We build combiner boxes for solar arrays, and lightning surges on the long DC cables destroy inverter inputs.
We need a DC surge protection device for the box, with plug-in protective elements that can be replaced when worn.

1. Volume: 60,000 devices a year.
2. It clips on a 35 x 7.5 mm top-hat rail (EN 60715), goes on and off with an ordinary screwdriver, and takes at most 54 mm of rail.
3. Everything stays within 115 mm across the rail and 75 mm from the mounting plate. The box's cover has a 47 mm slot centred on the rail, and its back lies 47 mm in front of the rail's front face. The cover comes off for any work.
4. It connects to array plus, array minus and earth, and withstands 1,000 V DC continuously between any two of them.
5. It survives a 30 kA surge (8/20 µs) and lets through no more than 4 kV between any two conductors at 12 kA.
6. A worn element disconnects itself, with up to 1.5 kA DC available from the array, and shows this through the cover slot without power.
7. A changeover contact for a 24 V DC, 0.5 A alarm loop also reports a missing element. Its 1 mm² wires must unplug.
8. Elements change by hand: at most 60 N to pull, none lost under 15 N, none fitted the wrong way round. One spare fits every position.
9. Power wires are stranded copper, 2.5 to 25 mm², all from one side of the rail; alarm wires come from the other. Terminals take 4 N·m, and a wire withstands a 90 N pull.
10. Conductors keep 8 mm through air and 14 mm over surfaces from each other and from the alarm circuit. With the cover off, a 12 mm test finger touches nothing live.
11. Air in the box runs from -30 to 70 °C.
12. The maker moulds plastics and stamps strip. Moulds may have up to four slides, and assembly is by hand.

---

**Which circuit fits in 54 mm**

Three conductors in 54 mm of rail give me about 18 mm each, so I take a pitch of 17.8 mm. The protective element is a zinc oxide varistor. A bought disc 32 mm square and 4.4 mm thick is rated 585 V DC and 40 kA. It is wider than the pitch, so it stands on edge, along the plug.

One such disc can't hold 1,000 V. The direct answer is a full-voltage varistor between each pair of conductors, 4.4 x 1,000 / 585 = 7.5 mm thick. A 17.5 mm plug with 1 mm walls has 15.5 mm inside. Disc, two 0.6 mm electrodes, 0.7 mm of resin and a 1 mm partition leave 5.1 mm for a disconnector, whose 1 mm shutter and 4.6 mm spring alone take 5.6 mm. Full-voltage discs in a star fail too, because any surge crosses two of them and the let-through doubles.

So I use a star of 585 V discs. Each plug joins one terminal to a floating copper bridge, and any path crosses two discs: 2 x 585 = 1,170 V. All three plugs are identical, which gives the single spare.

**Stopping a DC arc**

An aged disc leaks and heats long before it draws a large current. A fuse must survive the surge, roughly 30,000² A² x 14 µs = 12,600 A²s, so it would ignore that leakage. I need something that feels heat.

A sprung phosphor bronze strip, 12 x 0.3 mm, is soldered to a lug on the front electrode with tin-bismuth, which melts at 138 °C. That is 68 K above the hottest box air. The other plug joints use solder that melts at 221 °C. At 30 kA the 3.6 mm² strip warms by about 30 K.

The strip alone would open about 3 mm, and a DC arc has no current zero to put it out. So a 1 mm shutter of glass-filled PBT leans on the strip's foot. When the solder melts, the shutter runs 10.5 mm under the strip and covers the electrode. The window round the lug is 6.4 mm wide, and the shutter ends 4.5 mm past its far edge. The spring pushes with 3.8 N before the trip and 2 N on the stop. On the 12 x 4.4 mm joint, 3.8 N is 0.07 MPa of average shear; creep in hot air still needs a test.

The shutter carries a red flag, which ends under a clear pane in the plug's top. There is no reset, so a tripped plug is scrap.

**One alarm switch for three plugs**

Three switches would put alarm metal among three live poles. Instead, each healthy shutter holds down a sprung plastic pin. If the shutter runs or the plug is missing, the pin rises 1.8 mm and lifts a rocker common to all three, whose tail presses one changeover microswitch. The switch asks 0.7 N at 12.8 mm from the pivot, so a pin about 19 mm out must give 0.5 N; its spring still gives 0.9 N when risen. Switch and three-pole connector sit on a small board in their own well, at the alarm side.

**Base, plugs and rail**

Heights add up from the mounting plate: rail 7.5, plastic 2.1, copper bar 2, then the spring sockets, with the plugs standing at 22.4 mm. A plug is 43.8 mm high, so the top is at 66.2 mm. Terminals can't go underneath within that height, so they sit under a shoulder beside the plugs.

For the terminals I choose a rising cage with an M5 screw. A screw pressing straight on the wire would cut fine strands. The cage opens 8.7 mm under the bar and is 8.2 mm wide, enough for a stranded 35 mm² wire, one size up. At 4 N·m the screw gives about 4 / (0.2 x 0.005) = 4 kN. A guard under the cage rises with it, so that a wire can't slip in below.

Neighbouring cages are only 5.6 mm apart. Each therefore stands in a cell of the floor, and partitions of the housing reach down between the cells. Each plug's hollow sole also goes over a kerb round its blades, which lengthens the surface path.

Blades 7 x 1 mm enter sprung clips. The blade pattern looks the same when the plug is turned round, so an off-centre key stands 3.5 mm below the blade tips and meets the bay's floor first. A sprung detent on one guide tab adds to the clips' grip.

A fixed hook holds one rail lip and a sprung steel latch the other. The hook is on the alarm side, so a pull on the power wires draws it against the rail and doesn't load the latch. Two further screwdriver holes, in the alarm-side shoulder, are closed by snap-in caps.

**Making it**

At 60,000 bases and 180,000 plugs a year, moulds and progressive dies are right. Housing and cap are PA6 V0, which suits their snaps, and so are the pins. Floor, carrier, rocker and shutter are glass-filled PBT V0 for stiffness near heat and screws; rounded inside corners protect the floor and carrier. The housing uses all four slides, for its sides and ends.

Bars, bridge, blades and electrodes are tinned copper; clips and strips are tinned phosphor bronze. Cages, guards and latch are DC01, zinc plated; case-hardening isn't in the model yet. Varistors, switch, connectors, screws and solder preforms are bought, and so are the coil springs, signal board and labels, to drawing.

**Order of assembly**

The electrodes are soldered to the varistor, and the carrier is moulded over its two blades. The stack is glued in, soldered to the rear blade and potted in epoxy. Shutter and spring follow, held back by a fixture while the strip is soldered. The cap, with pane and label, snaps over.

For the base, clips are welded to bars and bridge, and cages threaded on the bars. The floor takes the latch, then from above the board, bridge, terminals, pins and rocker. The housing snaps on with five barbs a side, and the plugs go in last.

**Check against the brief**

1. Volume: the moulds and dies chosen suit it, but their cavities and the hours of hand assembly must still be worked out.
2. Rail: met, 53.4 mm wide. The latch needs 1.5 mm to clear the lip and has 2.4 mm.
3. Size: met. It is 101.6 mm across with the alarm plug, 104.0 mm with the latch drawn, and 66.2 mm high. The plug is 45 mm over its grips, under 46 mm with play. Outside the slot the highest points are the blanking caps, 1.5 mm behind the cover. The guide tabs span 52.4 mm, so a plug can't pass the slot; the cover must come off, as the brief allows.
4. Voltage: met, 1,170 V.
5. Surge: the disc is rated 40 kA, and the smallest copper section is 3.5 mm². The complete path is to be tested. Let-through is estimated at 3.5 kV, to be tested.
6. Disconnection at 1.5 kA: to be tested; no sum proves an arc out. The red flag shows without power: met.
7. Alarm: met. The contact is rated 30 V, 1 A, and a missing plug trips it. The 3.81 mm connector unplugs and takes wires up to 1.5 mm².
8. Plug forces: four clip legs at 18 N and friction of 0.3 give 22 N, and the detent perhaps 25 N more. That lies between 15 and 60 N, to be tested. Key and single spare: met.
9. Terminals: wire range and sides met. Torque and pull aren't met yet. Spread over the cage's 12 x 2 mm floor, 10.2 mm between wall centres, 4 kN gives about 4,000 x 10.2 / 12 / 8 = 425 MPa, and DC01 yields at 280 MPa at most. The cage needs stronger or thicker steel, and the cell's thin walls a stress sum, before both are tested.
10. Insulation: the bars stand 17.8 - 7.5 = 10.3 mm apart, over the 8 mm asked, but the air path round the partitions between the cages is still to be worked out. Surface paths between poles are estimated at 14.2 mm, too near the 14 mm limit to count as met. They must be measured on the model at the worst tolerances, and kerbs or walls raised if they fall short. From the bridge to the alarm board the path leads over the rim of the bridge's nest and up across a barrier, 1.1 + 2 + 2 + 6.6 + 1.6 = 13.3 mm, then at least 6.6 mm down to the board. That makes 19.9 mm, which passes. I still ask for plastics of tracking index 600. Finger safety is to be tested at the 11.2 mm wire entries. Live metal lies close behind these, the test slots above them and the screwdriver holes, so earthed metal must keep 8 mm from them all. Only the cover may come nearer to the holes, as it stays 8.8 mm from the screw heads.
11. Temperature: to be tested, above all the thermal joint at 70 °C.
12. Making: met, with no more than four slides a mould and hand assembly.

design.py (build123d, millimetres) builds the pieces and their assembly, and ends with product, the parts list, where each made piece names the folder of its shop programs. Its other words: bodies: what moves as one, the first standing still; joins: how the copies of a body hold; joints: a tree, each at 0 in the pose drawn; holds_by: the pair that keeps a setting, or hand, or load; stops: copies that meet at the end of a range; couples: gears, screws, belts and cables; followers: pushed along until they touch; springs: their two ends; order: each copy with the way it comes from, and how far; show: about six seconds of the product at work; stands: false if it is held, hung or bolted down; mounted: what a wall, door or bench holds; comes_out: pulls right out; prop: only held or worked on; bends: pressed aside as the other moves; limbs: a latch, tab or flap that bends as part of its piece; yearly: how many are made in a year; spec: the ratings, loads, sizes and flows of such a product; tools: tool points with their payload. Part 1 of 2:

FILE: design.py
"""Pluggable DC surge protector for photovoltaic strings: a rail base with three varistor plugs in a Y circuit."""

from math import cos, radians, sin, tan

from build123d import *


DRAFT, WALL, PLAY, SNAP_ROOM = 0.5, 1.5, 0.1, 0.25
FLOOR_R, CARRIER_R, CLOSE_R = 0.6, 0.5, 0.3  # inside corners: half the wall, or a quarter where a square edge fits into them
ON_Z = (Align.CENTER, Align.CENTER, Align.MIN)

# Rail and foot: EN 60715, 35 x 7.5
RAIL_W, RAIL_H, RAIL_T, RAIL_TROUGH = 35, 7.5, 1, 27
RECESS_X, HOOK_X, HOOK_Z, BASE_Z = 17.7, -15.3, 6.1, 3  # the heel clears the mounting plate while the foot tilts on
HOOK = [(-RECESS_X, RAIL_H), (-RECESS_X, HOOK_Z), (HOOK_X, HOOK_Z - 0.3), (HOOK_X, HOOK_Z - 1.1), (HOOK_X - 1.3, BASE_Z)]  # opens so the lip tilts in

# Housing
PITCH = 17.8
POLES, PARTITIONS = (-PITCH, 0, PITCH), (-PITCH / 2, PITCH / 2)
END, SIDE, SIDE_WALL = 44.9, 1.5 * PITCH, 1.35
BASE_X, HEEL_Z, SEAM_Z, SHOULDER_Z, BEVEL = 41.5, 8, 16.7, RAIL_H + 44, 5.2
BAY_X, BAY_Z, NOTCH_X, NOTCH_Z = 20, 22.4, 22.6, 46
BAND = [(END, 35.3), (END - 0.9, 36.6), (END - 0.9, 41), (END, 41.8)]
MARKER_GROOVE = [(40.3, 52.3), (38.8, 49.8), (39.9, 48.7), (40.7, 49.2), (42.6, 47.3), (42.1, 46.5), (43.2, 45.4), (45.7, 46.9)]
SIDE_SNAPS = [(-41.3, 8.6, 3.2), (-25.5, 8.6, 3.4), (0, 12.6, 4.7), (25.5, 8.6, 3.4), (41.3, 8.6, 3.2)]  # x, z, width
SNAP_H, END_WINDOW_Z, END_WINDOW_W, END_WINDOW_H = 2.4, 12, 2.6, 3
ENTRY, ENTRY_Z, PROBE_Z, PROBE_H = 11.2, 13.3, 38.8, 3
SCREW_X, ACCESS_D, BLANK_D, BLANK_H = 34.5, 6.8, 10, 1.2
PANEL_X, PANEL_Z, PANEL_T = (-38.4, -29.2), (4.6, 12), 0.15
BLANKS = [(-SCREW_X, y) for y in POLES[1:]]
ACCESS_HOLES = [(SCREW_X, y) for y in POLES] + BLANKS
INNER_X, SKIN_X, PARTITION_X, PARTITION_T = 42.7, END - 1, (2.5, 43.7), 2.2
KERB_X, KERB_Y, KERB_H, KERB_T, PAN_H, CEILING_Z = 17.1, 5.9, 3.1, 1, 1, BAY_Z - 2

# Floor
DECK_Z, SEAT_Z, FLOOR_Y, NEST_H = RAIL_H + 1.8, RAIL_H + 2.1, SIDE - SIDE_WALL - 0.2, 2
WELL_Z, WELL_Y, SCREEN_T, CELL_Y, CELL_Z = BASE_Z + 1.4, FLOOR_Y - 1.2, 1.1, FLOOR_Y - PITCH, 25.8

# Rail latch
LATCH_T, LATCH_Z, LATCH_W, LATCH_TRAVEL, LATCH_RESERVE = 1, 4.75, 19.5, 2.4, 0.5
LOOP_W, LOOP_BAR, LOOP_X, LOOP_L, LOOP_ANGLE = 10, 1.3, 37.5, 10.4, 17
LATCH_LINE = [(LOOP_X - 20, 0), (LOOP_X, 0), (LOOP_X + LOOP_L * cos(radians(LOOP_ANGLE)), -LOOP_L * sin(radians(LOOP_ANGLE)))]
CHEEK_X, CHEEK_Y, CHEEK_R, WINGS, STOP_L = (20.2, 23), 7, 0.5, ((24, 27.3), (33, 37)), 2.4
STOP_ROOT, STOP_FLARE_Z, STOP_R = 5.5, 5.7, 1
CHEEK_Z = (LATCH_T / 2 + CHEEK_R, RAIL_H - 0.15 - LATCH_Z)
NOSE_X, NOSE_H, RAMP_ANGLE, WEDGE_ANGLE = (16, RAIL_W / 2, 19.2), 3.3, 60, 12  # tip, throat and back
WEDGE = [(x, RAIL_H - RAIL_T - LATCH_Z + (x - RAIL_W / 2) * tan(radians(WEDGE_ANGLE))) for x in NOSE_X[:2]]
RAMP = [(NOSE_X[0] + drop / tan(radians(RAMP_ANGLE)), WEDGE[0][1] - 0.2 - drop) for drop in (NOSE_H, 0)]
CHEEK = [*RAMP, *WEDGE, (NOSE_X[1], CHEEK_Z[1]), (CHEEK_X[1], CHEEK_Z[1]), (CHEEK_X[1], CHEEK_Z[0]), (NOSE_X[2], CHEEK_Z[0]), (NOSE_X[2], RAMP[0][1])]
LATCH_SPRING_X, LATCH_SPRING_L, LATCH_SPRING_D, LATCH_WIRE, TONGUE_L, TONGUE_W = 22.5, 14, 3.4, 0.5, 9, 1.6
LEDGE_X, LEDGE_Z, CHANNEL_Y, SLOT_Y = 23, LATCH_Z - LATCH_T / 2 - 0.05, LATCH_W / 2 + 0.25, 7.85

# Terminals for 35 mm2, sockets and star bridge
WEB_Y = 0.5  # half of the carrier's wall; a blade lies on each side of it
BLADE_X, BLADE_W, BLADE_T, BLADE_L, BLADE_TIP = 11.4, 7, 1, 8, 1
BLADE_Y = WEB_Y + BLADE_T / 2
CAGE_T, CAGE_R, CAGE_L, CAGE_W, CAGE_Z, CAGE_GAP, CAGE_LAPS = 2, 1, 12, 8.2, 15.3, 0.25, (3.4, -4.5)
CAGE_BACK, CAGE_FRONT, CAGE_Y = SCREW_X - CAGE_L / 2 - 0.2, SCREW_X + CAGE_L / 2 + 0.2, (CAGE_W + CAGE_T) / 2
BAR_T, BAR_W, BAR_Z, RISER_X = 2, 7.5, 24, 23.8
BAR_LINE = [(BLADE_X - BLADE_W / 2, SEAT_Z + BAR_T / 2), (RISER_X, SEAT_Z + BAR_T / 2), (RISER_X, BAR_Z + BAR_T / 2), (SCREW_X + CAGE_L / 2, BAR_Z + BAR_T / 2)]
BRIDGE_W, BRIDGE_L = 7, 2 * PITCH + BAR_W + 0.8
CLIP_T, CLIP_R = 0.5, 1
CLIP_LINE = [(-1.5, 8.4), (-0.05, 6.9), (-4.4, CLIP_T / 2), (4.4, CLIP_T / 2), (0.05, 6.9), (1.5, 8.4)]
CAGE_TOP, CAGE_TRAVEL = BAR_Z + BAR_T + CAGE_GAP + CAGE_T / 2, BAR_Z - CAGE_GAP - CAGE_Z
CAGE_LINE = [(CAGE_LAPS[0], CAGE_TOP), (-CAGE_Y, CAGE_TOP), (-CAGE_Y, CAGE_Z - CAGE_T / 2), (CAGE_Y, CAGE_Z - CAGE_T / 2),
             (CAGE_Y, CAGE_TOP + CAGE_T + 0.05), (CAGE_LAPS[1], CAGE_TOP + CAGE_T + 0.05)]
GUARD_T, GUARD_W, GUARD_Z = 0.8, 8.6, 7.4
GUARD_X = SCREW_X + (CAGE_L - GUARD_T) / 2
CORING_X = GUARD_X - 2.1
GUARD_LINE = [(SCREW_X - 3, CAGE_Z - CAGE_T - GUARD_T / 2), (GUARD_X, CAGE_Z - CAGE_T - GUARD_T / 2), (GUARD_X, GUARD_Z)]
SCREW_D, SCREW_PITCH, SCREW_L, HEAD_D, HEAD_H = 5, 0.8, 16, 9.5, 3.7
HEAD_Z = BAR_Z + BAR_T + SCREW_L
COLLAR_H = SHOULDER_Z - HEAD_Z - HEAD_H - PLAY

# Remote signal
PIN_X, PIN_Y, PIN_D, PIN_LIFT, PIN_RESERVE, PIN_Z, CUP_D, CUP_ROOF = 1.7, -3.1, 2.4, 1.8, 0.7, DECK_Z + 0.6, 5.8, 1.2
PIVOT_X, PIVOT_Z, ROCKER_T, STUD_D, CRADLE_Y = -19.2, 17.3, 2, 1.8, 22.6
CUP_Z = PIVOT_Z - ROCKER_T / 2
PIN_SPRING_L, PIN_SPRING_D, PIN_WIRE = CUP_Z - CUP_ROOF - DECK_Z, 3.4, 0.3
BOARD_T, BOARD_X, BOARD_Y, BOARD_HOLE, LEAD_HOLE = 1.6, (-42, -27.5), (-23.5, 10), 2.2, 1.2
BOARD_PEGS, BOARD_RIB_Y = [(-31, -19.5), (-38.5, 6.5)], -9.9
SWITCH_X, SWITCH_Y, SWITCH_H, SWITCH_PITCH, PLUNGER_H = -32, -2, 6.5, 5.08, 1
HEADER_L, HEADER_W, HEADER_H, HEADER_PITCH, HEADER_PINS_X = 9.2, 12.8, 7.25, 3.81, -END + 8
HEADER_LEADS = [(HEADER_PINS_X, POLES[0] + i * HEADER_PITCH) for i in (1, 0, -1)]
SWITCH_LEADS = [(SWITCH_X, SWITCH_Y + i * SWITCH_PITCH) for i in (1, 0, -1)]

# Plug cap; z from the plug's underside
CAP_X, CAP_Y, CAP_H, CAP_WALL, CROWN_R, ROOF_Z = 19.8, 8.75, 43.8, 1, 150, 41.3
GRIP_X, GRIP_Z, RIB_X, RIB_Z, RIB_PITCH, SLIT_W, SLIT_Z = 21.9, 27.3, 22.5, 35.3, 2.7, 1.1, (29, 40.6)
TAB_X, TAB_T, TAB_Z, LEAD_IN = 26.2, 1.8, (17.6, 30.1), 0.6
DETENT_X, DETENT_T, DETENT_Z, DETENT_ROOT, DETENT_CATCH = -25.3, 1.6, 19.5, 28.2, 0.7
CAP_SNAP_X, CAP_SNAP_W, CAP_SNAP_Z = 16.9, 3.6, (3.4, 5.7)
RELIEF_W, RELIEF_H = 1.3, 12
PANE_X, PANE_L, PANE_W, PANE_T, PANE_R, PANE_Z, SIGHT_L, SIGHT_W = -17.2, 4.2, 14.2, 0.75, 0.5, 41.9, 2.2, 12
LABEL_X, LABEL_W, LABEL_T, LABEL_R = (-12.4, 18), 15.4, 0.15, 1.5

# Inside the plug
CARRIER_X, CARRIER_Y, CARRIER_H, RIM, SOLE_T, HOLLOW_H = 18.3, 7.25, 39.8, 1, 1.2, KERB_H + PLAY
TRAY_X, TRAY_Z, BARB_X = CARRIER_X - RIM, (HOLLOW_H + RIM + 0.1, CARRIER_H - RIM), 15.3
KEY_X, KEY_Y, KEY_W, KEY_L = 2.6, 3, 3, 11.5
VARISTOR, VARISTOR_T, VARISTOR_Z, COVER = 32, 4.4, 22.1, 0.7
FRONT, REAR, PLATE_T, VENT_D = 30, 24, 0.6, 3
REAR_Y, TAIL_X = WEB_Y + PLATE_T + VARISTOR_T, (-BLADE_X - BLADE_W / 2, -BLADE_X + BLADE_W / 2)
REAR_Z = TRAY_Z[0] + BLADE_T / 2 - 0.1
REAR_LINE = [(BLADE_Y, -BLADE_L), (BLADE_Y, REAR_Z), (REAR_Y, REAR_Z)]
LUG_X, LUG_Z, LUG_W, LUG_H = -9.6, 27, 4.4, 0.8
STRIP_T, STRIP_R, STRIP_W, STRIP_LIFT, STRIP_ANGLE, ARCH_H, SOLDER_T = 0.3, 0.6, 12, 8, 60, 3.5, 0.2
POST_X, POST_H, SLEEVE_T, ANCHOR_D = (BLADE_X, BLADE_X + BLADE_W / 2), LUG_Z + STRIP_W / 2, 1, 1.5
SHOULDER, ANCHOR = TRAY_Z[0] - RIM, (BLADE_X, 1)
BLADE = [(BLADE_X - BLADE_W / 2, SHOULDER), (BLADE_X - BLADE_W / 2, BLADE_TIP - BLADE_L), (BLADE_X - BLADE_W / 2 + BLADE_TIP, -BLADE_L), (POST_X[1] - BLADE_TIP, -BLADE_L),
         (POST_X[1], BLADE_TIP - BLADE_L), (POST_X[1], POST_H), (POST_X[0], POST_H), (POST_X[0], SHOULDER)]
FOOT_X, FOOT_Y, ROOT_Y = LUG_X + LUG_W / 2 + 0.2, WEB_Y - LUG_H - SOLDER_T - STRIP_T / 2, -WEB_Y - BLADE_T - STRIP_T / 2
STRIP_LINE = [(POST_X[1], ROOT_Y), (POST_X[0] - 0.3, ROOT_Y), (POST_X[0] - 2.8, FOOT_Y - ARCH_H), (FOOT_X + ARCH_H / tan(radians(STRIP_ANGLE)), FOOT_Y - ARCH_H),
              (FOOT_X, FOOT_Y), (LUG_X - LUG_W / 2, FOOT_Y)]
SHUTTER_X, SHUTTER_Y, SHUTTER_T, SHOE_X = (FOOT_X + 0.4, 10.2), -WEB_Y - PLAY, 1, (-3.5, 3.1)
SHUTTER_Z, SHUTTER_TRAVEL, SHUTTER_CHAMFER = (TRAY_Z[0] + PLAY, TRAY_Z[1] - 0.25), TRAY_X + SHUTTER_X[0], 0.3
FLAG_Z, FLAG_T, STEM_X, STEM_Y = CARRIER_H + 0.25, 0.8, 7.5, -2.2
TRIP_SPRING_X, TRIP_SPRING_Y, TRIP_SPRING_Z, TRIP_SPRING_D, TRIP_WIRE, MANDREL_D = -4, -4.2, 12, 4.6, 0.4, 3.2
TRIP_SPRING_L = POST_X[0] - SLEEVE_T - TRIP_SPRING_X


def rect(u0, u1, v0, v1, mode=Mode.ADD):
    """A rectangle in the open sketch, by its edges."""
    with Locations(((u0 + u1) / 2, (v0 + v1) / 2)):
        Rectangle(abs(u1 - u0), abs(v1 - v0), mode=mode)


def mirrored(half):
    """A whole outline from the points of its right half."""
    return half + [(-u, v) for u, v in reversed(half)]


def at_y(y):
    """The x-z plane at y; it extrudes toward -y."""
    return Plane.XZ.offset(-y)


def bent(line, thickness, radius):
    """The edge view of a strip, bent about its middle line with this inner radius."""
    with BuildSketch() as edge:
        with BuildLine():
            FilletPolyline(*line, radius=radius + thickness / 2)
        trace(line_width=thickness)
    return edge.sketch


def pocket_corners(pocket, way):
    """The edges of a pocket, sunk this way, that leave inside corners in the piece."""
    mouth = pocket.faces().sort_by(Axis((0, 0, 0), way))[0]
    return [edge for edge in pocket.edges() - mouth.edges() if not edge.is_interior]


def make_marker_grooves():
    """The grooves for marker tags along both bevels."""
    with BuildPart() as grooves:
        for side in (-1, 1):
            with BuildSketch(at_y(side * SIDE)):
                Polygon(*MARKER_GROOVE)
                mirror(about=Plane.YZ)
            extrude(amount=side * SIDE, taper=DRAFT)
    return grooves.part


def make_end_openings(windows=PARTITIONS):
    """Wire entries, which narrow to the cages' bore, test slots over them, and the floor's windows between them."""
    with BuildPart() as openings:
        for y in POLES:
            for x, half, z in ((END, ENTRY / 2, (ENTRY_Z, ENTRY_Z + ENTRY)), (CAGE_FRONT - PLAY, CAGE_W / 2, (CAGE_Z + PLAY, BAR_Z - PLAY))):
                with BuildSketch(Plane.YZ.offset(x)):
                    rect(y - half, y + half, *z)
            loft(ruled=True)
        with BuildSketch(Plane.YZ.offset(END)):
            with Locations(*[(y, PROBE_Z) for y in POLES]):
                Rectangle(ENTRY, PROBE_H)
            for y in windows:
                rect(y - END_WINDOW_W / 2, y + END_WINDOW_W / 2, END_WINDOW_Z - END_WINDOW_H / 2, END_WINDOW_Z + END_WINDOW_H / 2)
        extrude(amount=-3)
    return openings.part


def make_latch_peg():
    """A stop that flares toward its rounded root, to take the blow of the latch when this is let go."""
    root, tip = DECK_Z + PLAY, LATCH_Z - LATCH_T / 2 + PLAY
    with BuildPart() as peg:
        with BuildSketch(Plane.XY.offset(root)):
            Rectangle(2 * STOP_ROOT, 1.4)
        extrude(amount=tip - root, taper=DRAFT)
        with BuildSketch(Plane.XZ) as flanks:
            Polygon((STOP_L / 2 - 0.05, BASE_Z), (STOP_ROOT, BASE_Z), (STOP_ROOT, root), (STOP_ROOT / 2, root), (STOP_L / 2, STOP_FLARE_Z))
            fillet(flanks.vertices().sort_by(Axis.X)[1:3], STOP_R)
            mirror(about=Plane.YZ)
        extrude(amount=1, both=True, mode=Mode.SUBTRACT)
    return peg.part


def make_housing_room():
    """The room inside the housing, between its ribs."""
    with BuildPart() as room:
        roof = SHOULDER_Z - WALL
        with BuildSketch(Plane.XZ):
            Polygon(*mirrored([(END + 1, BASE_Z), (END + 1, SEAM_Z), (INNER_X, SEAM_Z), (INNER_X - 0.3, 44.2), (36.6, roof), (NOTCH_X + WALL + 0.1, roof),
                               (NOTCH_X + WALL, NOTCH_Z - WALL), (BAY_X + WALL + 0.1, NOTCH_Z - WALL), (BAY_X + WALL - 0.15, CEILING_Z)]))
            Polygon((CAGE_FRONT, SEAM_Z), (SKIN_X + 0.05, SEAM_Z), (SKIN_X - 0.05, CELL_Z + 0.2), (CAGE_FRONT, CELL_Z + 0.2))
        extrude(amount=SIDE, both=True)
        with BuildSketch(Plane.XY.offset(BASE_Z)):
            Rectangle(3 * END, 2 * (SIDE - SIDE_WALL))
        extrude(amount=SHOULDER_Z, taper=DRAFT, mode=Mode.INTERSECT)
        # Partitions, which reach down between the floor's cells, and the rib that holds the board down
        with BuildSketch(Plane.XY.offset(SHOULDER_Z)):
            for y in PARTITIONS:
                rect(PARTITION_X[0], END, y - PARTITION_T / 2, y + PARTITION_T / 2)
            rect(-END, BOARD_X[1] - 2, BOARD_RIB_Y - 1, BOARD_RIB_Y + 1)
        extrude(amount=DECK_Z + PLAY - SHOULDER_Z, taper=DRAFT, mode=Mode.SUBTRACT)
        with BuildSketch(Plane.XZ):
            rect(PARTITION_X[1], END, DECK_Z, SEAM_Z)
            rect(-END, 0.2 - INNER_X, DECK_Z, SEAM_Z)
        extrude(amount=PITCH, both=True)
        # Collars over the screws, and the walls round the guide tabs' slots
        with BuildSketch(Plane.XY.offset(SHOULDER_Z)), Locations(*ACCESS_HOLES):
            Circle(ACCESS_D / 2 + WALL)
        extrude(amount=-COLLAR_H, taper=DRAFT, mode=Mode.SUBTRACT)
        with BuildSketch(Plane.XY.offset(SHOULDER_Z)), Locations(*[(0, y) for y in POLES]):
            rect(BAY_X, CAGE_BACK, -TAB_T / 2 - 1.3, TAB_T / 2 + 1.3)
            rect(-BAY_X, -CAGE_BACK, -TAB_T / 2 - 1.3, TAB_T / 2 + 1.3)
        extrude(amount=BAY_Z + TAB_Z[0] - WALL - SHOULDER_Z, taper=DRAFT, mode=Mode.SUBTRACT)
        # A braced cross wall behind the cages and ribs before them take the screws' torque
        with BuildSketch(Plane.XY.offset(SHOULDER_Z)):
            rect(CAGE_BACK - 1.7, CAGE_BACK + 0.1, -SIDE, SIDE)
            with Locations(*[(0, y) for y in POLES]):
                rect(BAY_X, CAGE_BACK, -1, 1)
            with Locations(*[(0, y + side * CAGE_Y) for y in POLES for side in (-1, 1)]):
                rect(CAGE_FRONT, END, -0.9, 0.9)
        extrude(amount=BAR_Z + BAR_T + PLAY - SHOULDER_Z, taper=DRAFT, mode=Mode.SUBTRACT)
        # Ribs that hold down the bars, the star bridge and the rocker's axle
        with BuildSketch(Plane.XY.offset(BAY_Z)):
            with Locations(*[(0, y) for y in POLES]):
                rect(BAY_X - 0.2, BAY_X + WALL - 0.15, -BAR_W / 2, BAR_W / 2)
            with Locations((-BLADE_X, 0)), GridLocations(0, PITCH + 4, 1, 2):
                Rectangle(5, 1.4)
        extrude(amount=SEAT_Z + BAR_T + PLAY - BAY_Z, taper=DRAFT, mode=Mode.SUBTRACT)
        with BuildSketch(Plane.XY.offset(CEILING_Z)):
            rect(PIVOT_X - 0.6, PIVOT_X + 0.6, -SIDE, SIDE)
        extrude(amount=PIVOT_Z + ROCKER_T / 2 + 0.15 - CEILING_Z, mode=Mode.SUBTRACT)
        # Pegs that keep the latch in when there is no rail
        add([Pos(WINGS[1][0] - LATCH_RESERVE - STOP_L / 2, y) for y in PARTITIONS] * make_latch_peg(), mode=Mode.SUBTRACT)
        # Funnels that find the sensing pins, and the openings under the beads that hold the plugs
        with Locations(*[(PIN_X, y + PIN_Y, CEILING_Z) for y in POLES]):
            Cone(PIN_D / 2 + 0.65, PIN_D / 2 + 0.15, 0.5, align=ON_Z)
        tip, z = DETENT_CATCH - TAB_X, BAY_Z + DETENT_Z
        with BuildSketch(*[at_y(y) for y in POLES]):
            Polygon((tip + 0.3, z - 4), (tip + 0.1, z + 0.8), (-TAB_X - 0.5, z - 0.3), (-TAB_X - 0.55, z - 4))
        extrude(amount=TAB_T / 2 + 0.15, both=True)
    return room.part


def make_guide_slot():
    """The slot for one plug's guide tabs."""
    with BuildPart() as slot:
        for wider, depth, taper in ((0, SHOULDER_Z - BAY_Z - TAB_Z[0] + 0.3, DRAFT), (2 * LEAD_IN, LEAD_IN + PLAY, 45)):
            with BuildSketch(Plane.XY.offset(SHOULDER_Z)):
                Rectangle(2 * TAB_X + 1.2 + wider, TAB_T + 0.5 + wider)
            extrude(amount=-depth, taper=taper)
        # The bead that the plug's detent clicks under
        tip, z = DETENT_CATCH - TAB_X, BAY_Z + DETENT_Z
        with BuildSketch(Plane.XZ):
            Polygon((tip, z), (tip, z + 1.5), (tip - 1.5, z + 4), (tip - 1.5, z - 1))
        extrude(amount=TAB_T, both=True, mode=Mode.SUBTRACT)
    return slot.part


def make_housing():
    with BuildPart() as housing:
        with BuildSketch(Plane.XZ):
            Polygon(*mirrored([(BASE_X, BASE_Z), (END, HEEL_Z), *BAND, (END, SHOULDER_Z - BEVEL), (END - BEVEL, SHOULDER_Z), (NOTCH_X + 0.1, SHOULDER_Z),
                               (NOTCH_X, NOTCH_Z), (BAY_X + 0.25, NOTCH_Z), (BAY_X, BAY_Z)]))
            # DIN foot with its fixed hook
            Polygon(*HOOK, (RECESS_X, BASE_Z), (RECESS_X, RAIL_H), mode=Mode.SUBTRACT)
        extrude(amount=SIDE, both=True)
        add([make_housing_room(), make_marker_grooves(), make_end_openings(windows=())], mode=Mode.SUBTRACT)
        with BuildSketch(at_y(SIDE), at_y(2 - SIDE)):
            for x, z, width in SIDE_SNAPS:
                with Locations((x, z)):
                    Rectangle(width, SNAP_H)
        extrude(amount=2, mode=Mode.SUBTRACT)
        # The sunk panel for marks, and the lines between the poles
        with BuildSketch(at_y(-SIDE)):
            rect(*PANEL_X, *PANEL_Z)
        extrude(amount=-PANEL_T, mode=Mode.SUBTRACT)
        with BuildSketch(Plane.YZ.offset(END)), Locations(*[(y, 0) for y in PARTITIONS]):
            rect(-0.8, 0.8, SEAM_Z, BAND[1][1])
        extrude(amount=-0.2, mode=Mode.SUBTRACT)
        # Screwdriver holes and two blanked holes
        with BuildSketch(Plane.XY.offset(SHOULDER_Z)), Locations(*ACCESS_HOLES):
            Circle(ACCESS_D / 2)
        extrude(amount=-COLLAR_H, taper=DRAFT, mode=Mode.SUBTRACT)
        add([Pos(0, y) * make_guide_slot() for y in POLES], mode=Mode.SUBTRACT)
        # Pans and kerbs that lengthen the creepage from the blades, round the openings for blades, sensing pins and coding keys
        with BuildSketch(Plane.XY.offset(BAY_Z)), Locations(*[(0, y) for y in POLES]):
            Rectangle(2 * CARRIER_X + 0.6, 2 * CARRIER_Y + 0.6)
        extrude(amount=-PAN_H, mode=Mode.SUBTRACT)
        with BuildSketch(Plane.XY.offset(BAY_Z - PAN_H)), Locations(*[(0, y) for y in POLES]):
            Rectangle(2 * KERB_X, 2 * KERB_Y)
            Rectangle(2 * (KERB_X - KERB_T), 2 * (KERB_Y - KERB_T), mode=Mode.SUBTRACT)
        extrude(amount=PAN_H + KERB_H, taper=1)
        with BuildSketch(Plane.XY.offset(BAY_Z)), Locations(*[(0, y) for y in POLES]):
            with Locations((BLADE_X, -BLADE_Y), (-BLADE_X, BLADE_Y)):
                Rectangle(BLADE_W + 1.2, BLADE_T + 1)
            with Locations((PIN_X, PIN_Y)):
                Circle(PIN_D / 2 + 0.15)
            with Locations((KEY_X, KEY_Y)):
                Rectangle(KEY_W + 0.5, KEY_W + 0.5)
        extrude(amount=CEILING_Z - BAY_Z, mode=Mode.SUBTRACT)
    return housing.part


def make_floor_well():
    """The compartment of the signal board."""
    with BuildPart() as well:
        with BuildSketch(Plane.XY.offset(DECK_Z)):
            rect(-INNER_X, PIVOT_X - 0.4, -WELL_Y, WELL_Y)
        extrude(amount=WELL_Z - DECK_Z, taper=DRAFT)
        chamfer(well.edges().group_by(Axis.Z)[0].sort_by(Axis.X)[0], 2.6)
        fillet(pocket_corners(well.part, (0, 0, -1)), FLOOR_R)
    return well.part


def make_floor_sinks():
    """Windows over the latch's ledges, which lie between the cells and whose outer ends stop it, and pockets for the wire guards."""
    with BuildPart() as sinks:
        with BuildSketch(Plane.XY.offset(DECK_Z)):
            rect(LEDGE_X - 0.6, WINGS[1][1] + LATCH_TRAVEL + 0.35, SLOT_Y - 0.45, CHANNEL_Y + 0.4)
            mirror(about=Plane.XZ)
        extrude(amount=LEDGE_Z - DECK_Z, taper=4)
        with BuildSketch(Plane.XY.offset(DECK_Z)), Locations(*[(0, y) for y in POLES]):
            rect(GUARD_X - 1, CAGE_FRONT, -GUARD_W / 2 - 0.5, GUARD_W / 2 + 0.5)
        extrude(amount=GUARD_Z - 0.2 - DECK_Z, taper=DRAFT)
    return sinks.part


def make_sill_coring():
    """Coring under the sills of the wire entries."""
    with BuildPart() as coring:
        with BuildSketch(Plane.XY.offset(BASE_Z)), Locations(*[(0, y) for y in POLES]):
            rect(CAGE_FRONT + 1.2, SKIN_X - 0.3, -ENTRY / 2, ENTRY / 2)
        extrude(amount=ENTRY_Z - 0.8 - BASE_Z, taper=DRAFT)
    return coring.part


def make_foot_coring():
    """Coring under the outer terminals, which steps down under their wire guards."""
    with BuildPart() as coring:
        for end, top in ((CORING_X, RAIL_H), (BASE_X - 1, GUARD_Z - 1.4)):
            with BuildSketch(Plane.XY.offset(BASE_Z)):
                rect(RECESS_X + WALL, end, CHANNEL_Y + WALL, WELL_Y)
            extrude(amount=top - BASE_Z, taper=DRAFT)
        fillet(pocket_corners(coring.part, (0, 0, 1)), FLOOR_R)
        mirror(about=Plane.XZ)
    return coring.part


def make_cage_pocket():
    """The room for one cage; its front wall runs on down into the wire guard's pocket."""
    with BuildPart() as pocket:
        with BuildSketch(Plane.XY.offset(DECK_Z)):
            rect(CAGE_BACK, CAGE_FRONT, SCREEN_T - CELL_Y, CELL_Y - SCREEN_T)
        extrude(amount=CELL_Z - DECK_Z, taper=-DRAFT)
        front = pocket.edges().group_by(Axis.Z)[0].sort_by(Axis.X)[-1]
        fillet([edge for edge in pocket_corners(pocket.part, (0, 0, -1)) if edge != front], CLOSE_R)
    return pocket.part


def make_cells():
    """A cell round each cage, whose side walls run on beside the bar and screen it from the next pole, the latch and the side windows."""
    with BuildPart() as cells:
        for start, top in ((PIN_X, CEILING_Z - 0.2), (BAY_X + WALL + 0.2, CELL_Z)):
            with BuildSketch(Plane.XY.offset(DECK_Z)), Locations(*[(0, y) for y in POLES]):
                rect(start, SKIN_X - PLAY, -CELL_Y, CELL_Y)
                RectangleRounded(2 * (CAGE_BACK - WALL), 2 * (CELL_Y - SCREEN_T), FLOOR_R + PLAY, mode=Mode.SUBTRACT)
            extrude(amount=top - DECK_Z, taper=DRAFT)
        with BuildSketch(Plane.XY.offset(DECK_Z)):
            for side in (-1, 1):
                rect(PIVOT_X + 1.2, BAY_X, side * (FLOOR_Y - SCREEN_T), side * FLOOR_Y)
        extrude(amount=CEILING_Z - 0.2 - DECK_Z, taper=DRAFT)
        # The back wall stops the wire, and carries the bar in a notch
        with Locations(*[(CAGE_BACK, y, BAR_Z) for y in POLES]):
            Box(4, BAR_W + 0.3, BAR_T, align=ON_Z, mode=Mode.SUBTRACT)
    return cells.part


def make_hook_slot():
    """The room for the rail's lip over the floor's hook; it widens toward both sides."""
    with BuildPart() as slot:
        with BuildSketch(Plane.XZ):
            Polygon(*HOOK, (HOOK_X + 4, BASE_Z), (HOOK_X + 4, RAIL_H))
        extrude(amount=FLOOR_Y, both=True, taper=-DRAFT)
    return slot.part


def make_floor():
    with BuildPart() as floor:
        with BuildSketch(Plane.XZ):
            Polygon(*mirrored([(RECESS_X, RAIL_H), (RECESS_X + 0.05, BASE_Z), (BASE_X, BASE_Z), (END, HEEL_Z), (END - 0.1, SEAM_Z - PLAY),
                               (INNER_X + 0.1, SEAM_Z - PLAY), (INNER_X, DECK_Z)]))
        extrude(amount=FLOOR_Y, both=True)
        add(make_cells())
        add(make_floor_well(), mode=Mode.SUBTRACT)
        # The signal barrier and the rocker's cradles
        with BuildSketch(Plane.XY.offset(DECK_Z)):
            rect(PIVOT_X - 0.4, PIVOT_X + 1.2, -FLOOR_Y, FLOOR_Y)
        extrude(amount=CUP_Z - 0.4 - DECK_Z, taper=DRAFT)
        with BuildSketch(Plane.XY.offset(WELL_Z)):
            rect(PIVOT_X - 2.3, PIVOT_X + 2.3, CRADLE_Y, FLOOR_Y)
            mirror(about=Plane.XZ)
            rect(-RECESS_X - 0.2, 0, -SIDE, SIDE, Mode.SUBTRACT)
        extrude(amount=DECK_Z - WELL_Z, taper=DRAFT)
        with BuildSketch(Plane.XY.offset(DECK_Z)):
            rect(PIVOT_X - 2.2, PIVOT_X + 2.2, CRADLE_Y + 0.05, FLOOR_Y - 0.05)
            mirror(about=Plane.XZ)
        extrude(amount=PIVOT_Z + STUD_D - DECK_Z, taper=DRAFT)
        with Locations((PIVOT_X, 0, PIVOT_Z - STUD_D / 2 - PLAY)):
            Box(STUD_D + 2 * PLAY, 2 * SIDE, 3, align=ON_Z, mode=Mode.SUBTRACT)
        # The roots of barrier, screens and cells
        deck = floor.edges().filter_by_position(Axis.Z, DECK_Z - 0.01, DECK_Z + 0.01)
        fillet([edge for edge in deck if edge.center().X > PIVOT_X and edge.length > 10 and edge.is_interior], FLOOR_R)
        add([*[Pos(0, y) for y in POLES] * make_cage_pocket(), make_floor_sinks(), make_sill_coring(), make_foot_coring()], mode=Mode.SUBTRACT)
        # The latch's channel with its spring's post
        post = LATCH_SPRING_X + LATCH_SPRING_L
        with BuildSketch(Plane.XY.offset(BASE_Z)):
            for end, half in ((LEDGE_X, CHANNEL_Y), (CHEEK_X[1] + LATCH_TRAVEL + 0.6, SLOT_Y), (CORING_X, SLOT_Y - 1.8)):
                rect(RECESS_X - 1, end, -half, half)
            rect(post, CORING_X, -LATCH_SPRING_D / 2 + 0.1, LATCH_SPRING_D / 2 - 0.1, Mode.SUBTRACT)
        extrude(amount=RAIL_H - BASE_Z, taper=DRAFT, mode=Mode.SUBTRACT)
        with BuildSketch(Plane.XY.offset(BASE_Z)):
            rect(RECESS_X, END + 1, -SLOT_Y, SLOT_Y)
            rect(post, CORING_X, -LATCH_SPRING_D / 2 + 0.1, LATCH_SPRING_D / 2 - 0.1, Mode.SUBTRACT)
        extrude(amount=LATCH_Z + LATCH_T / 2 + PLAY - BASE_Z, mode=Mode.SUBTRACT)
        # The fixed hook runs right across
        with BuildSketch(Plane.XZ):
            rect(-RECESS_X - 1, HOOK_X + 1, BASE_Z, RAIL_H)
        extrude(amount=FLOOR_Y, both=True)
        add(make_hook_slot(), mode=Mode.SUBTRACT)
        # Nests for bridge and bars, and guides for the sensing pins
        for rim, z, height, mode in ((1.1, DECK_Z, NEST_H, Mode.ADD), (PLAY, SEAT_Z, NEST_H, Mode.SUBTRACT)):
            with BuildSketch(Plane.XY.offset(z)):
                with Locations((-BLADE_X, 0)):
                    Rectangle(BRIDGE_W + 2 * rim, BRIDGE_L + 2 * rim)
                with Locations(*[(0, y) for y in POLES]):
                    rect(BAR_LINE[0][0] - rim, RECESS_X + 1.2, -BAR_W / 2 - rim, BAR_W / 2 + rim)
            extrude(amount=height, mode=mode)
        with BuildSketch(Plane.XY.offset(DECK_Z)), Locations(*[(0, y) for y in POLES]):
            rect(BAY_X, BAY_X + WALL, -BAR_W / 2, BAR_W / 2)
        extrude(amount=SEAT_Z - DECK_Z)
        with BuildSketch(Plane.XY.offset(DECK_Z)), Locations(*[(PIN_X, y + PIN_Y) for y in POLES]):
            Circle(CUP_D / 2 + 1.15)
            Circle(CUP_D / 2 + 0.15, mode=Mode.SUBTRACT)
        extrude(amount=CUP_Z - 0.4 - DECK_Z, taper=DRAFT)
        with Locations(*[(PIN_X, y + PIN_Y, DECK_Z) for y in POLES]):
            Cone(PIN_SPRING_D / 2 - PIN_WIRE - 0.15, 0.9, 3, align=ON_Z)
        # Posts, rib and pegs for the board
        with BuildSketch(Plane.XY.offset(WELL_Z)):
            with Locations(*BOARD_PEGS):
                Circle(1.9)
            rect(BOARD_X[1] - 1, BOARD_X[1] + 0.3, POLES[0] + 3, BOARD_Y[1])
        extrude(amount=DECK_Z - BOARD_T - WELL_Z, taper=DRAFT)
        with Locations(*[(x, y, DECK_Z - BOARD_T) for x, y in BOARD_PEGS]):
            Cylinder(BOARD_HOLE / 2 - PLAY, BOARD_T + 0.8, align=ON_Z)
        chamfer([e for e in floor.edges().filter_by(GeomType.CIRCLE) if abs(e.center().Z - DECK_Z - 0.8) < 0.01], 0.3)
        # Barbs for the housing's side windows
        for x, z, width in SIDE_SNAPS:
            low, high = z - SNAP_H / 2 + PLAY, z + SNAP_H / 2 - PLAY
            with BuildSketch(Plane.YZ.offset(x)):
                Polygon((FLOOR_Y - 1, low), (FLOOR_Y + 0.8, low), (FLOOR_Y + 0.8, low + 0.7), (FLOOR_Y - 0.1, high), (FLOOR_Y - 1, high))
                mirror(about=Plane.YZ)
            extrude(amount=width / 2 - 0.2, both=True)
        add(make_end_openings(), mode=Mode.SUBTRACT)
        # The header's notch, and grooves that run flush with the cells over the latch's windows and take the partitions' ends
        half = PITCH / 2 - CELL_Y + (SEAM_Z - DECK_Z) * tan(radians(DRAFT))
        with BuildSketch(Plane.XY.offset(SEAM_Z)):
            with Locations((-END, POLES[0])):
                Rectangle(6, HEADER_W + 0.4)
            for y in PARTITIONS:
                rect(LEDGE_X - 1, SKIN_X, y - half, y + half)
        extrude(amount=DECK_Z - SEAM_Z, taper=DRAFT, mode=Mode.SUBTRACT)
    return floor.part


def make_blanking_cap():
    with BuildPart() as blank:
        with BuildSketch(Plane.XZ):
            with BuildLine():
                Polyline((0, BLANK_H + 0.3), (0, 0.1), (BLANK_D / 2, 0), (BLANK_D / 2, 0.3))
                RadiusArc((BLANK_D / 2, 0.3), (BLANK_D / 2 - 1, BLANK_H), -1.1)
                RadiusArc((BLANK_D / 2 - 1, BLANK_H), (0, BLANK_H + 0.3), -21)
            make_face()
        revolve(axis=Axis.Z)
        # Two snap legs
        leg, under = ACCESS_D / 2 - 0.25, -COLLAR_H - SNAP_ROOM
        with BuildSketch(Plane.XZ):
            Polygon((leg, 0.3), (leg, under), (leg + 0.6, under), (leg + 0.6, under - 0.4), (leg - 0.2, under - 2), (leg - 1, under - 2), (leg - 1, 0.3))
            mirror(about=Plane.YZ)
        extrude(amount=1, both=True)
    return blank.part


def latch_outline(end):
    """The latch from above, without its cheeks: wings, the spring's window and tongue, and the screwdriver loop."""
    with BuildSketch() as outline:
        rect(LOOP_X - 5, end, -LOOP_W / 2, LOOP_W / 2)
        fillet(outline.vertices().group_by(Axis.X)[-1], 1.5)
        rect(CHEEK_X[0], WINGS[0][0], LATCH_T + CHEEK_R - CHEEK_Y, CHEEK_Y - LATCH_T - CHEEK_R)
        rect(WINGS[0][0], WINGS[1][1], -CHEEK_Y, CHEEK_Y)
        for x in WINGS:
            rect(*x, -LATCH_W / 2, LATCH_W / 2)
        rect(LATCH_SPRING_X, LOOP_X + 4, -TONGUE_W / 2 - 1.1, TONGUE_W / 2 + 1.1, Mode.SUBTRACT)
        rect(LOOP_X + 3, end - LOOP_BAR, -LOOP_W / 2 + LOOP_BAR, LOOP_W / 2 - LOOP_BAR, Mode.SUBTRACT)
        rect(LATCH_SPRING_X, LATCH_SPRING_X + TONGUE_L, -TONGUE_W / 2, TONGUE_W / 2)
    return outline.sketch


def make_latch():
    """Two upright cheeks end in noses: the rail's lip cams them back by their ramps, their tops then wedge under it, and their throats press on its edge."""
    side = CHEEK_Y - LATCH_T / 2
    with BuildPart() as latch:
        with BuildSketch(Plane.XZ):
            add(bent(LATCH_LINE, LATCH_T, LATCH_T))
        extrude(amount=LATCH_W / 2, both=True)
        with BuildSketch():
            add(latch_outline(LATCH_LINE[-1][0]))
        extrude(amount=5, both=True, mode=Mode.INTERSECT)
        with BuildSketch(Plane.YZ.offset(CHEEK_X[0])):
            add(bent([(side - 3, 0), (side, 0), (side, CHEEK_Z[1])], LATCH_T, CHEEK_R))
            mirror(about=Plane.YZ)
        extrude(amount=CHEEK_X[1] - CHEEK_X[0])
        with BuildSketch(at_y(side), at_y(-side)):
            Polygon(*CHEEK)
        extrude(amount=LATCH_T / 2, both=True)
    return latch.part


def make_strip_piece(line, thickness, radius, width):
    """A bent strip of one width, which lies along y."""
    with BuildPart() as strip:
        with BuildSketch(Plane.XZ):
            add(bent(line, thickness, radius))
        extrude(amount=width / 2, both=True)
    return strip.part


def make_terminal_bar():
    return make_strip_piece(BAR_LINE, BAR_T, BAR_T, BAR_W)


def make_socket_clip():
    """Drawn free: a blade spreads each leg by 0.37, which then presses with about 18 N."""
    return make_strip_piece(CLIP_LINE, CLIP_T, CLIP_R, BAR_W)


def make_star_bridge():
    with BuildPart() as bridge:
        Box(BRIDGE_W, BRIDGE_L, BAR_T, align=ON_Z)
    return bridge.part


def make_cage():
    with BuildPart() as cage:
        with BuildSketch(Plane.YZ):
            add(bent(CAGE_LINE, CAGE_T, CAGE_R))
        extrude(amount=CAGE_L / 2, both=True)
        with Locations((0, 0, CAGE_TOP - CAGE_T)):
            Cylinder(SCREW_D / 2, 3 * CAGE_T, align=ON_Z, mode=Mode.SUBTRACT)
    return cage.part


def make_wire_guard():
    """An apron that rises with the cage and shuts the entry under it."""
    return make_strip_piece(GUARD_LINE, GUARD_T, GUARD_T, GUARD_W)


def make_screw():
    with BuildPart() as screw:
        Cylinder(HEAD_D / 2, HEAD_H, align=ON_Z)
        fillet(screw.edges().sort_by(Axis.Z)[-1], 2)
        Cylinder(SCREW_D / 2, SCREW_L, align=(Align.CENTER, Align.CENTER, Align.MAX))
        chamfer(screw.edges().sort_by(Axis.Z)[0], 0.6)
        with BuildSketch(Plane.XY.offset(HEAD_H)):
            Rectangle(4.8, 1)
            Rectangle(1, 4.8)
        extrude(amount=-2.2, mode=Mode.SUBTRACT)
    return screw.part


def make_spring(outer, wire, length):
    with BuildPart() as spring:
        with BuildSketch():
            Circle(outer / 2)
            Circle(outer / 2 - wire, mode=Mode.SUBTRACT)
        extrude(amount=length)
    return spring.part


def make_sensing_pin():
    cup, collar, tip, r = CUP_Z - PIN_Z, CEILING_Z - PIN_LIFT - PIN_RESERVE - PIN_Z, BAY_Z + SHUTTER_Z[0] - PIN_Z, PIN_D / 2
    with BuildPart() as pin:
        with BuildSketch(Plane.XZ):
            Polygon((0, cup - CUP_ROOF), (PIN_SPRING_D / 2 + 0.15, cup - CUP_ROOF), (PIN_SPRING_D / 2 + 0.2, 0), (CUP_D / 2, 0), (CUP_D / 2 - 0.06, cup), (r + 0.3, cup),
                    (r + 0.27, collar), (r, collar), (r - 0.08, tip - 0.7), (r - 0.7, tip), (0, tip))
        revolve(axis=Axis.Z)
    return pin.part


def make_rocker():
    """A ladder that passes between the star's clips: the pins lift its bar, and its tail presses the switch."""
    edge, half = PIN_X - PIN_D / 2 - 0.5 - PIVOT_X, CRADLE_Y - PLAY
    with BuildPart() as rocker:
        with BuildSketch():
            rect(-1, 1, -half, half)
            rect(edge - 5, edge, -half, half)
            rect(SWITCH_X - 1 - PIVOT_X, 0, -2.5, 2.5)
            for side in (-1, 1):
                rect(0, edge, side * (BAR_W / 2 + 1.4), side * PITCH / 2)
        extrude(amount=ROCKER_T / 2, both=True)
        Cylinder(STUD_D / 2, 2 * FLOOR_Y - 1, rotation=(90, 0, 0))
        # The tail's step clears the plunger by 0.3
        with BuildSketch(Plane.XZ):
            rect(SWITCH_X - 2 - PIVOT_X, SWITCH_X + 3.7 - PIVOT_X, -ROCKER_T, DECK_Z + SWITCH_H + PLUNGER_H + 0.3 - PIVOT_Z)
        extrude(amount=3, both=True, mode=Mode.SUBTRACT)
    return rocker.part


def make_signal_board():
    with BuildPart() as board:
        with BuildSketch() as outline:
            rect(*BOARD_X, *BOARD_Y)
            for places, d in ((BOARD_PEGS, BOARD_HOLE), (HEADER_LEADS + SWITCH_LEADS, LEAD_HOLE)):
                with Locations(*places):
                    Circle(d / 2, mode=Mode.SUBTRACT)
        extrude(amount=BOARD_T)
    return board.part


def make_switch():
    with BuildPart() as switch:
        with Locations((0, SWITCH_Y)):
            Box(5.8, 12.8, SWITCH_H, align=ON_Z)
            with Locations((0, 0, -3.4)), GridLocations(0, SWITCH_PITCH, 1, 3):
                Box(0.4, 0.9, 3.4, align=ON_Z)
        with Locations((0, 0, SWITCH_H - 2 - PLUNGER_H)):
            Box(1.3, 3, 4, align=ON_Z, mode=Mode.SUBTRACT)
    return switch.part


def make_plunger():
    with BuildPart() as plunger:
        Box(1.2, 2.9, 2 + PLUNGER_H, align=ON_Z)
    return plunger.part


def make_header():
    """Mouth at x = 0, facing -x."""
    with BuildPart() as header:
        with BuildSketch(Plane.YZ):
            rect(-HEADER_W / 2, HEADER_W / 2, 0, HEADER_H)
        extrude(amount=HEADER_L)
        with BuildSketch(Plane.YZ):
            rect(-5.7, 5.7, 0.9, HEADER_H - 0.9)
        extrude(amount=6.6, mode=Mode.SUBTRACT)
        with Locations((HEADER_PINS_X + END, 0, -3.4)), GridLocations(0, HEADER_PITCH, 1, 3):
            Box(0.8, 0.8, 3.4, align=ON_Z)
    return header.part


def make_signal_plug():
    """Pluggable terminal, 3.81 pitch, in its header's frame."""
    with BuildPart() as plug:
        with BuildSketch(Plane.XZ):
            Polygon((0, -2.7), (0, 8.3), (-7.8, 8.3), (-9.3, 2.8), (-9.3, -2.7))
        extrude(amount=6.1, both=True)
        with BuildSketch(Plane.YZ):
            rect(-5.65, 5.65, 0.95, HEADER_H - 0.95)
        extrude(amount=6.5)
        with Locations((-4.2, 0, 6)), GridLocations(0, HEADER_PITCH, 1, 3):
            Cylinder(1.4, 3, align=ON_Z, mode=Mode.SUBTRACT)
            Box(0.5, 2.6, 1.2, mode=Mode.SUBTRACT)
        with Locations((-9.3, 0, 0.2)), GridLocations(0, HEADER_PITCH, 1, 3):
            Box(14, 2.7, 3.2, mode=Mode.SUBTRACT)
    return plug.part


def crown(x):
    """The height of the cap's arched top."""
    return CAP_H - CROWN_R + (CROWN_R**2 - x**2) ** 0.5


def make_label():
    with BuildPart() as label:
        with BuildSketch(Plane.XZ), Locations((0, CAP_H - CROWN_R)):
            Circle(CROWN_R)
            Circle(CROWN_R - LABEL_T, mode=Mode.SUBTRACT)
        extrude(amount=CAP_Y, both=True)
        with BuildSketch(), Locations((sum(LABEL_X) / 2, 0)):
            RectangleRounded(LABEL_X[1] - LABEL_X[0], LABEL_W, LABEL_R)
        extrude(amount=2 * CAP_H, mode=Mode.INTERSECT)
    return label.part


def make_cap_room():
    with BuildPart() as room:
        with BuildSketch():
            RectangleRounded(2 * (CAP_X - CAP_WALL), 2 * (CAP_Y - CAP_WALL), 0.4)
        extrude(amount=ROOF_Z, taper=DRAFT)
        # Slits in the end walls let the side walls spring over the carrier's barbs
        with BuildSketch(), GridLocations(2 * CAP_X - CAP_WALL, 2 * (CAP_Y - CAP_WALL) - RELIEF_W, 2, 2):
            Rectangle(CAP_WALL + 1.4, RELIEF_W)
        extrude(amount=RELIEF_H, taper=DRAFT)
        # Coring under the arch, which runs out gently over the flag's way
        with BuildSketch(Plane.XZ):
            Polygon(*mirrored([(14, ROOF_Z), (7, ROOF_Z + 0.8)]))
        extrude(amount=SIGHT_W / 2 + 1, both=True)
    return room.part


def make_guide_tabs():
    with BuildPart() as tabs:
        with BuildSketch(Plane.XZ) as outline:
            rect(-TAB_X, TAB_X, *TAB_Z)
            fillet(outline.vertices(), 1)
            # One tab ends in a sprung detent
            x, low = DETENT_X, TAB_Z[0]
            Polygon((-TAB_X, DETENT_Z), (x, DETENT_Z + 0.75), (x, DETENT_Z + 3), (-TAB_X, DETENT_Z + 5), mode=Mode.SUBTRACT)
            Polygon((-TAB_X, DETENT_Z - 0.3), (-TAB_X, low), (x + 0.1, low), mode=Mode.SUBTRACT)
            with Locations((x + DETENT_T + 0.6, (low + DETENT_ROOT) / 2 - 1)):
                SlotOverall(DETENT_ROOT - low + 2, 1.2, rotation=90, mode=Mode.SUBTRACT)
        extrude(amount=TAB_T / 2, both=True)
        # Lead-ins
        with BuildSketch(Plane.YZ):
            Polygon(*mirrored([(TAB_T / 2 - 0.5, low), (TAB_T / 2 + 0.5, low + 2), (TAB_T, TAB_Z[1] + 1)]))
        extrude(amount=TAB_X + 1, both=True, mode=Mode.INTERSECT)
    return tabs.part


def make_plug_cap():
    ribs = [point for i in range(3) for z in [RIB_Z + i * RIB_PITCH] for point in ((GRIP_X, z - 0.4), (RIB_X, z), (GRIP_X, z + 1.4))]
    side = [(CAP_X, 0), (CAP_X, GRIP_Z), (GRIP_X, GRIP_Z), (GRIP_X, 29.8), (RIB_X, 30.6), (RIB_X, 32.4), (GRIP_X, 33.8), *ribs[:-1], (GRIP_X - 0.6, crown(GRIP_X - 0.6))]
    with BuildPart() as cap:
        # Body with its ribbed grips, which stand off it by a slit
        with BuildSketch(Plane.XZ) as outline:
            with BuildLine():
                Polyline(*mirrored(side[::-1]))
                ThreePointArc(side[-1], (0, CAP_H), (-side[-1][0], side[-1][1]))
            make_face()
            fillet(outline.vertices().group_by(Axis.Y)[-1], 2.5)
        extrude(amount=CAP_Y, both=True, taper=DRAFT)
        for y in (-CAP_Y, CAP_Y):
            with BuildSketch(at_y(y)):
                rect(CAP_X - 0.1, CAP_X + SLIT_W, *SLIT_Z)
                mirror(about=Plane.YZ)
            extrude(amount=y, taper=DRAFT, mode=Mode.SUBTRACT)
        add(make_guide_tabs())
        add(make_cap_room(), mode=Mode.SUBTRACT)
        with BuildSketch(Plane.XZ):
            rect(CAP_SNAP_X - CAP_SNAP_W / 2, CAP_SNAP_X + CAP_SNAP_W / 2, *CAP_SNAP_Z)
            mirror(about=Plane.YZ)
        extrude(amount=CAP_Y, both=True, mode=Mode.SUBTRACT)
        # Seats of the window and the label
        with Locations((PANE_X, 0, PANE_Z)):
            Box(PANE_L + 2 * PLAY, PANE_W + 2 * PLAY, 3, align=ON_Z, mode=Mode.SUBTRACT)
            Box(SIGHT_L, SIGHT_W, 3, mode=Mode.SUBTRACT)
        add(make_label(), mode=Mode.SUBTRACT)
    return cap.part


def make_window():
    with BuildPart() as window:
        with BuildSketch():
            RectangleRounded(PANE_L, PANE_W, PANE_R)
        extrude(amount=PANE_T)
    return window.part


def make_tray(side=1):
    """The carrier's room for the varistor; on the other side (-1), for the disconnector. The lower corners back the barbs."""
    with BuildPart() as tray:
        with BuildSketch(at_y(side * WEB_Y)):
            Polygon(*mirrored([(BARB_X, TRAY_Z[0]), (BARB_X, CAP_SNAP_Z[1]), (TRAY_X, CAP_SNAP_Z[1]), (TRAY_X, TRAY_Z[1])]))
        extrude(amount=side * (WEB_Y - CARRIER_Y), taper=-DRAFT)
        fillet(pocket_corners(tray.part, (0, -side, 0)), CARRIER_R)
    return tray.part


def make_sole_hollow():
    """The carrier's hollow underside, which goes over the housing's kerb into its pan; the blades' sleeves and the key stand in it."""
    with BuildPart() as hollow:
        with BuildSketch(Plane.XY.offset(-PAN_H)):
            Rectangle(2 * KERB_X + 0.6, 2 * KERB_Y + 0.6)
            with Locations((BLADE_X, -BLADE_Y), (-BLADE_X, BLADE_Y)):
                Rectangle(BLADE_W + 2 * SLEEVE_T, BLADE_T + 2 * SLEEVE_T, mode=Mode.SUBTRACT)
        extrude(amount=PAN_H + HOLLOW_H, taper=DRAFT)
        fillet(pocket_corners(hollow.part, (0, 0, 1)), CLOSE_R)
        with Locations((PIN_X, PIN_Y, HOLLOW_H)):
            Cone(PIN_D / 2 + 0.6, PIN_D / 2 + 0.25, TRAY_Z[0] - HOLLOW_H + 0.1, align=ON_Z)
    return hollow.part

def make_carrier_body():
    """A wall with the varistor's tray behind it and the disconnector's chamber in front."""
    seat = TRIP_SPRING_X + TRIP_SPRING_L
    with BuildPart() as carrier:
        with BuildSketch(Plane.XZ) as outline:
            rect(-CARRIER_X, CARRIER_X, 0.5, CARRIER_H)
            fillet(outline.vertices().group_by(Axis.Y)[-1], CARRIER_R + RIM)
        extrude(amount=CARRIER_Y, both=True, taper=DRAFT)
        with BuildSketch(Plane.XZ):
            rect(CAP_WALL + 0.15 - CAP_X, CAP_X - CAP_WALL - 0.15, 0, SOLE_T)
        extrude(amount=CAP_Y - CAP_WALL - PLAY, both=True)
        with BuildSketch():
            Rectangle(2 * CARRIER_X, 2 * CARRIER_Y)
        extrude(amount=PLAY - PAN_H)
        add([make_tray(), make_tray(-1), make_sole_hollow()], mode=Mode.SUBTRACT)
        # The flag's stem passes the top rim well behind the lug; a pad on the rim takes the push from the cap's roof
        with BuildSketch(at_y(STEM_Y + 0.2)):
            rect(STEM_X - SHUTTER_TRAVEL - 0.4, SHUTTER_X[1] + 0.4, TRAY_Z[1] - 1, CAP_H)
        extrude(amount=CARRIER_Y, taper=-DRAFT, mode=Mode.SUBTRACT)
        with BuildSketch(Plane.XZ):
            rect(0, TRAY_X, CARRIER_H - 0.5, ROOF_Z - PLAY)
        extrude(amount=1, both=True)
        # Sleeves over the line blade's post and the rear blade's bend, where the varistor rests; the spring's seat, and the lug's window
        with BuildSketch(at_y(-WEB_Y)):
            rect(seat, POST_X[1] + SLEEVE_T, HOLLOW_H + 0.3, POST_H - STRIP_W - 0.5)
        extrude(amount=BLADE_T + SLEEVE_T)
        with BuildSketch(at_y(WEB_Y)):
            rect(-BARB_X - 0.5, TAIL_X[1] + SLEEVE_T, HOLLOW_H + 0.3, VARISTOR_Z - VARISTOR / 2)
        extrude(amount=-2 * BLADE_T)
        with BuildSketch(at_y(-WEB_Y)):
            rect(seat, seat + 1.2, TRIP_SPRING_Z - TRIP_SPRING_D / 2 - 1, TRIP_SPRING_Z + TRIP_SPRING_D / 2 + 1)
        extrude(amount=CARRIER_Y - WEB_Y, taper=DRAFT)
        with BuildSketch(Plane.XZ), Locations((LUG_X, LUG_Z)):
            RectangleRounded(LUG_W + 2 * LUG_H + 0.4, STRIP_W + 2 * LUG_H + 0.4, 1)
        extrude(amount=WEB_Y, both=True, mode=Mode.SUBTRACT)
        # The coding key, with its lead-in
        with BuildSketch(Plane.XY.offset(HOLLOW_H)), Locations((KEY_X, KEY_Y)):
            Rectangle(KEY_W, KEY_W)
        extrude(amount=-KEY_L - HOLLOW_H, taper=DRAFT)
        chamfer(carrier.edges().group_by(Axis.Z)[0], LEAD_IN + 0.2)
        # Barbs for the cap's windows
        low, high = CAP_SNAP_Z[0] + PLAY, CAP_SNAP_Z[1] - PLAY
        with BuildSketch(Plane.YZ.offset(-CAP_SNAP_X + 0.1), Plane.YZ.offset(CAP_SNAP_X - 0.1)):
            Polygon((CARRIER_Y - 0.5, low), (CAP_Y - 0.4, low), (CAP_Y - 0.4, low + 0.6), (CARRIER_Y, high), (CARRIER_Y - 0.5, high))
            mirror(about=Plane.YZ)
        extrude(amount=CAP_SNAP_W / 2 - 0.5, both=True)
    return carrier.part


def make_carrier():
    """Moulded over both blades, which holds them and seals the tray."""
    with BuildPart() as carrier:
        add(make_carrier_body())
        add([make_blade(), make_rear_blade()], mode=Mode.SUBTRACT)
    return carrier.part


def make_varistor():
    with BuildPart() as varistor:
        with BuildSketch(at_y(WEB_Y + PLATE_T)), Locations((0, VARISTOR_Z)):
            RectangleRounded(VARISTOR, VARISTOR, 3)
        extrude(amount=-VARISTOR_T)
    return varistor.part


def make_front_electrode():
    """A plate with an embossed lug that looks through the carrier's wall."""
    with BuildPart() as electrode:
        with BuildSketch(at_y(WEB_Y)), Locations((0, VARISTOR_Z)):
            RectangleRounded(FRONT, FRONT, 2)
            Circle(VENT_D / 2, mode=Mode.SUBTRACT)
        extrude(amount=-PLATE_T)
        for y, mode in ((WEB_Y, Mode.ADD), (WEB_Y + PLATE_T, Mode.SUBTRACT)):
            with BuildSketch(at_y(y)), Locations((LUG_X, LUG_Z)):
                RectangleRounded(LUG_W + 2 * LUG_H, STRIP_W + 2 * LUG_H, 0.5 + LUG_H)
            extrude(amount=LUG_H, taper=45, mode=mode)
    return electrode.part
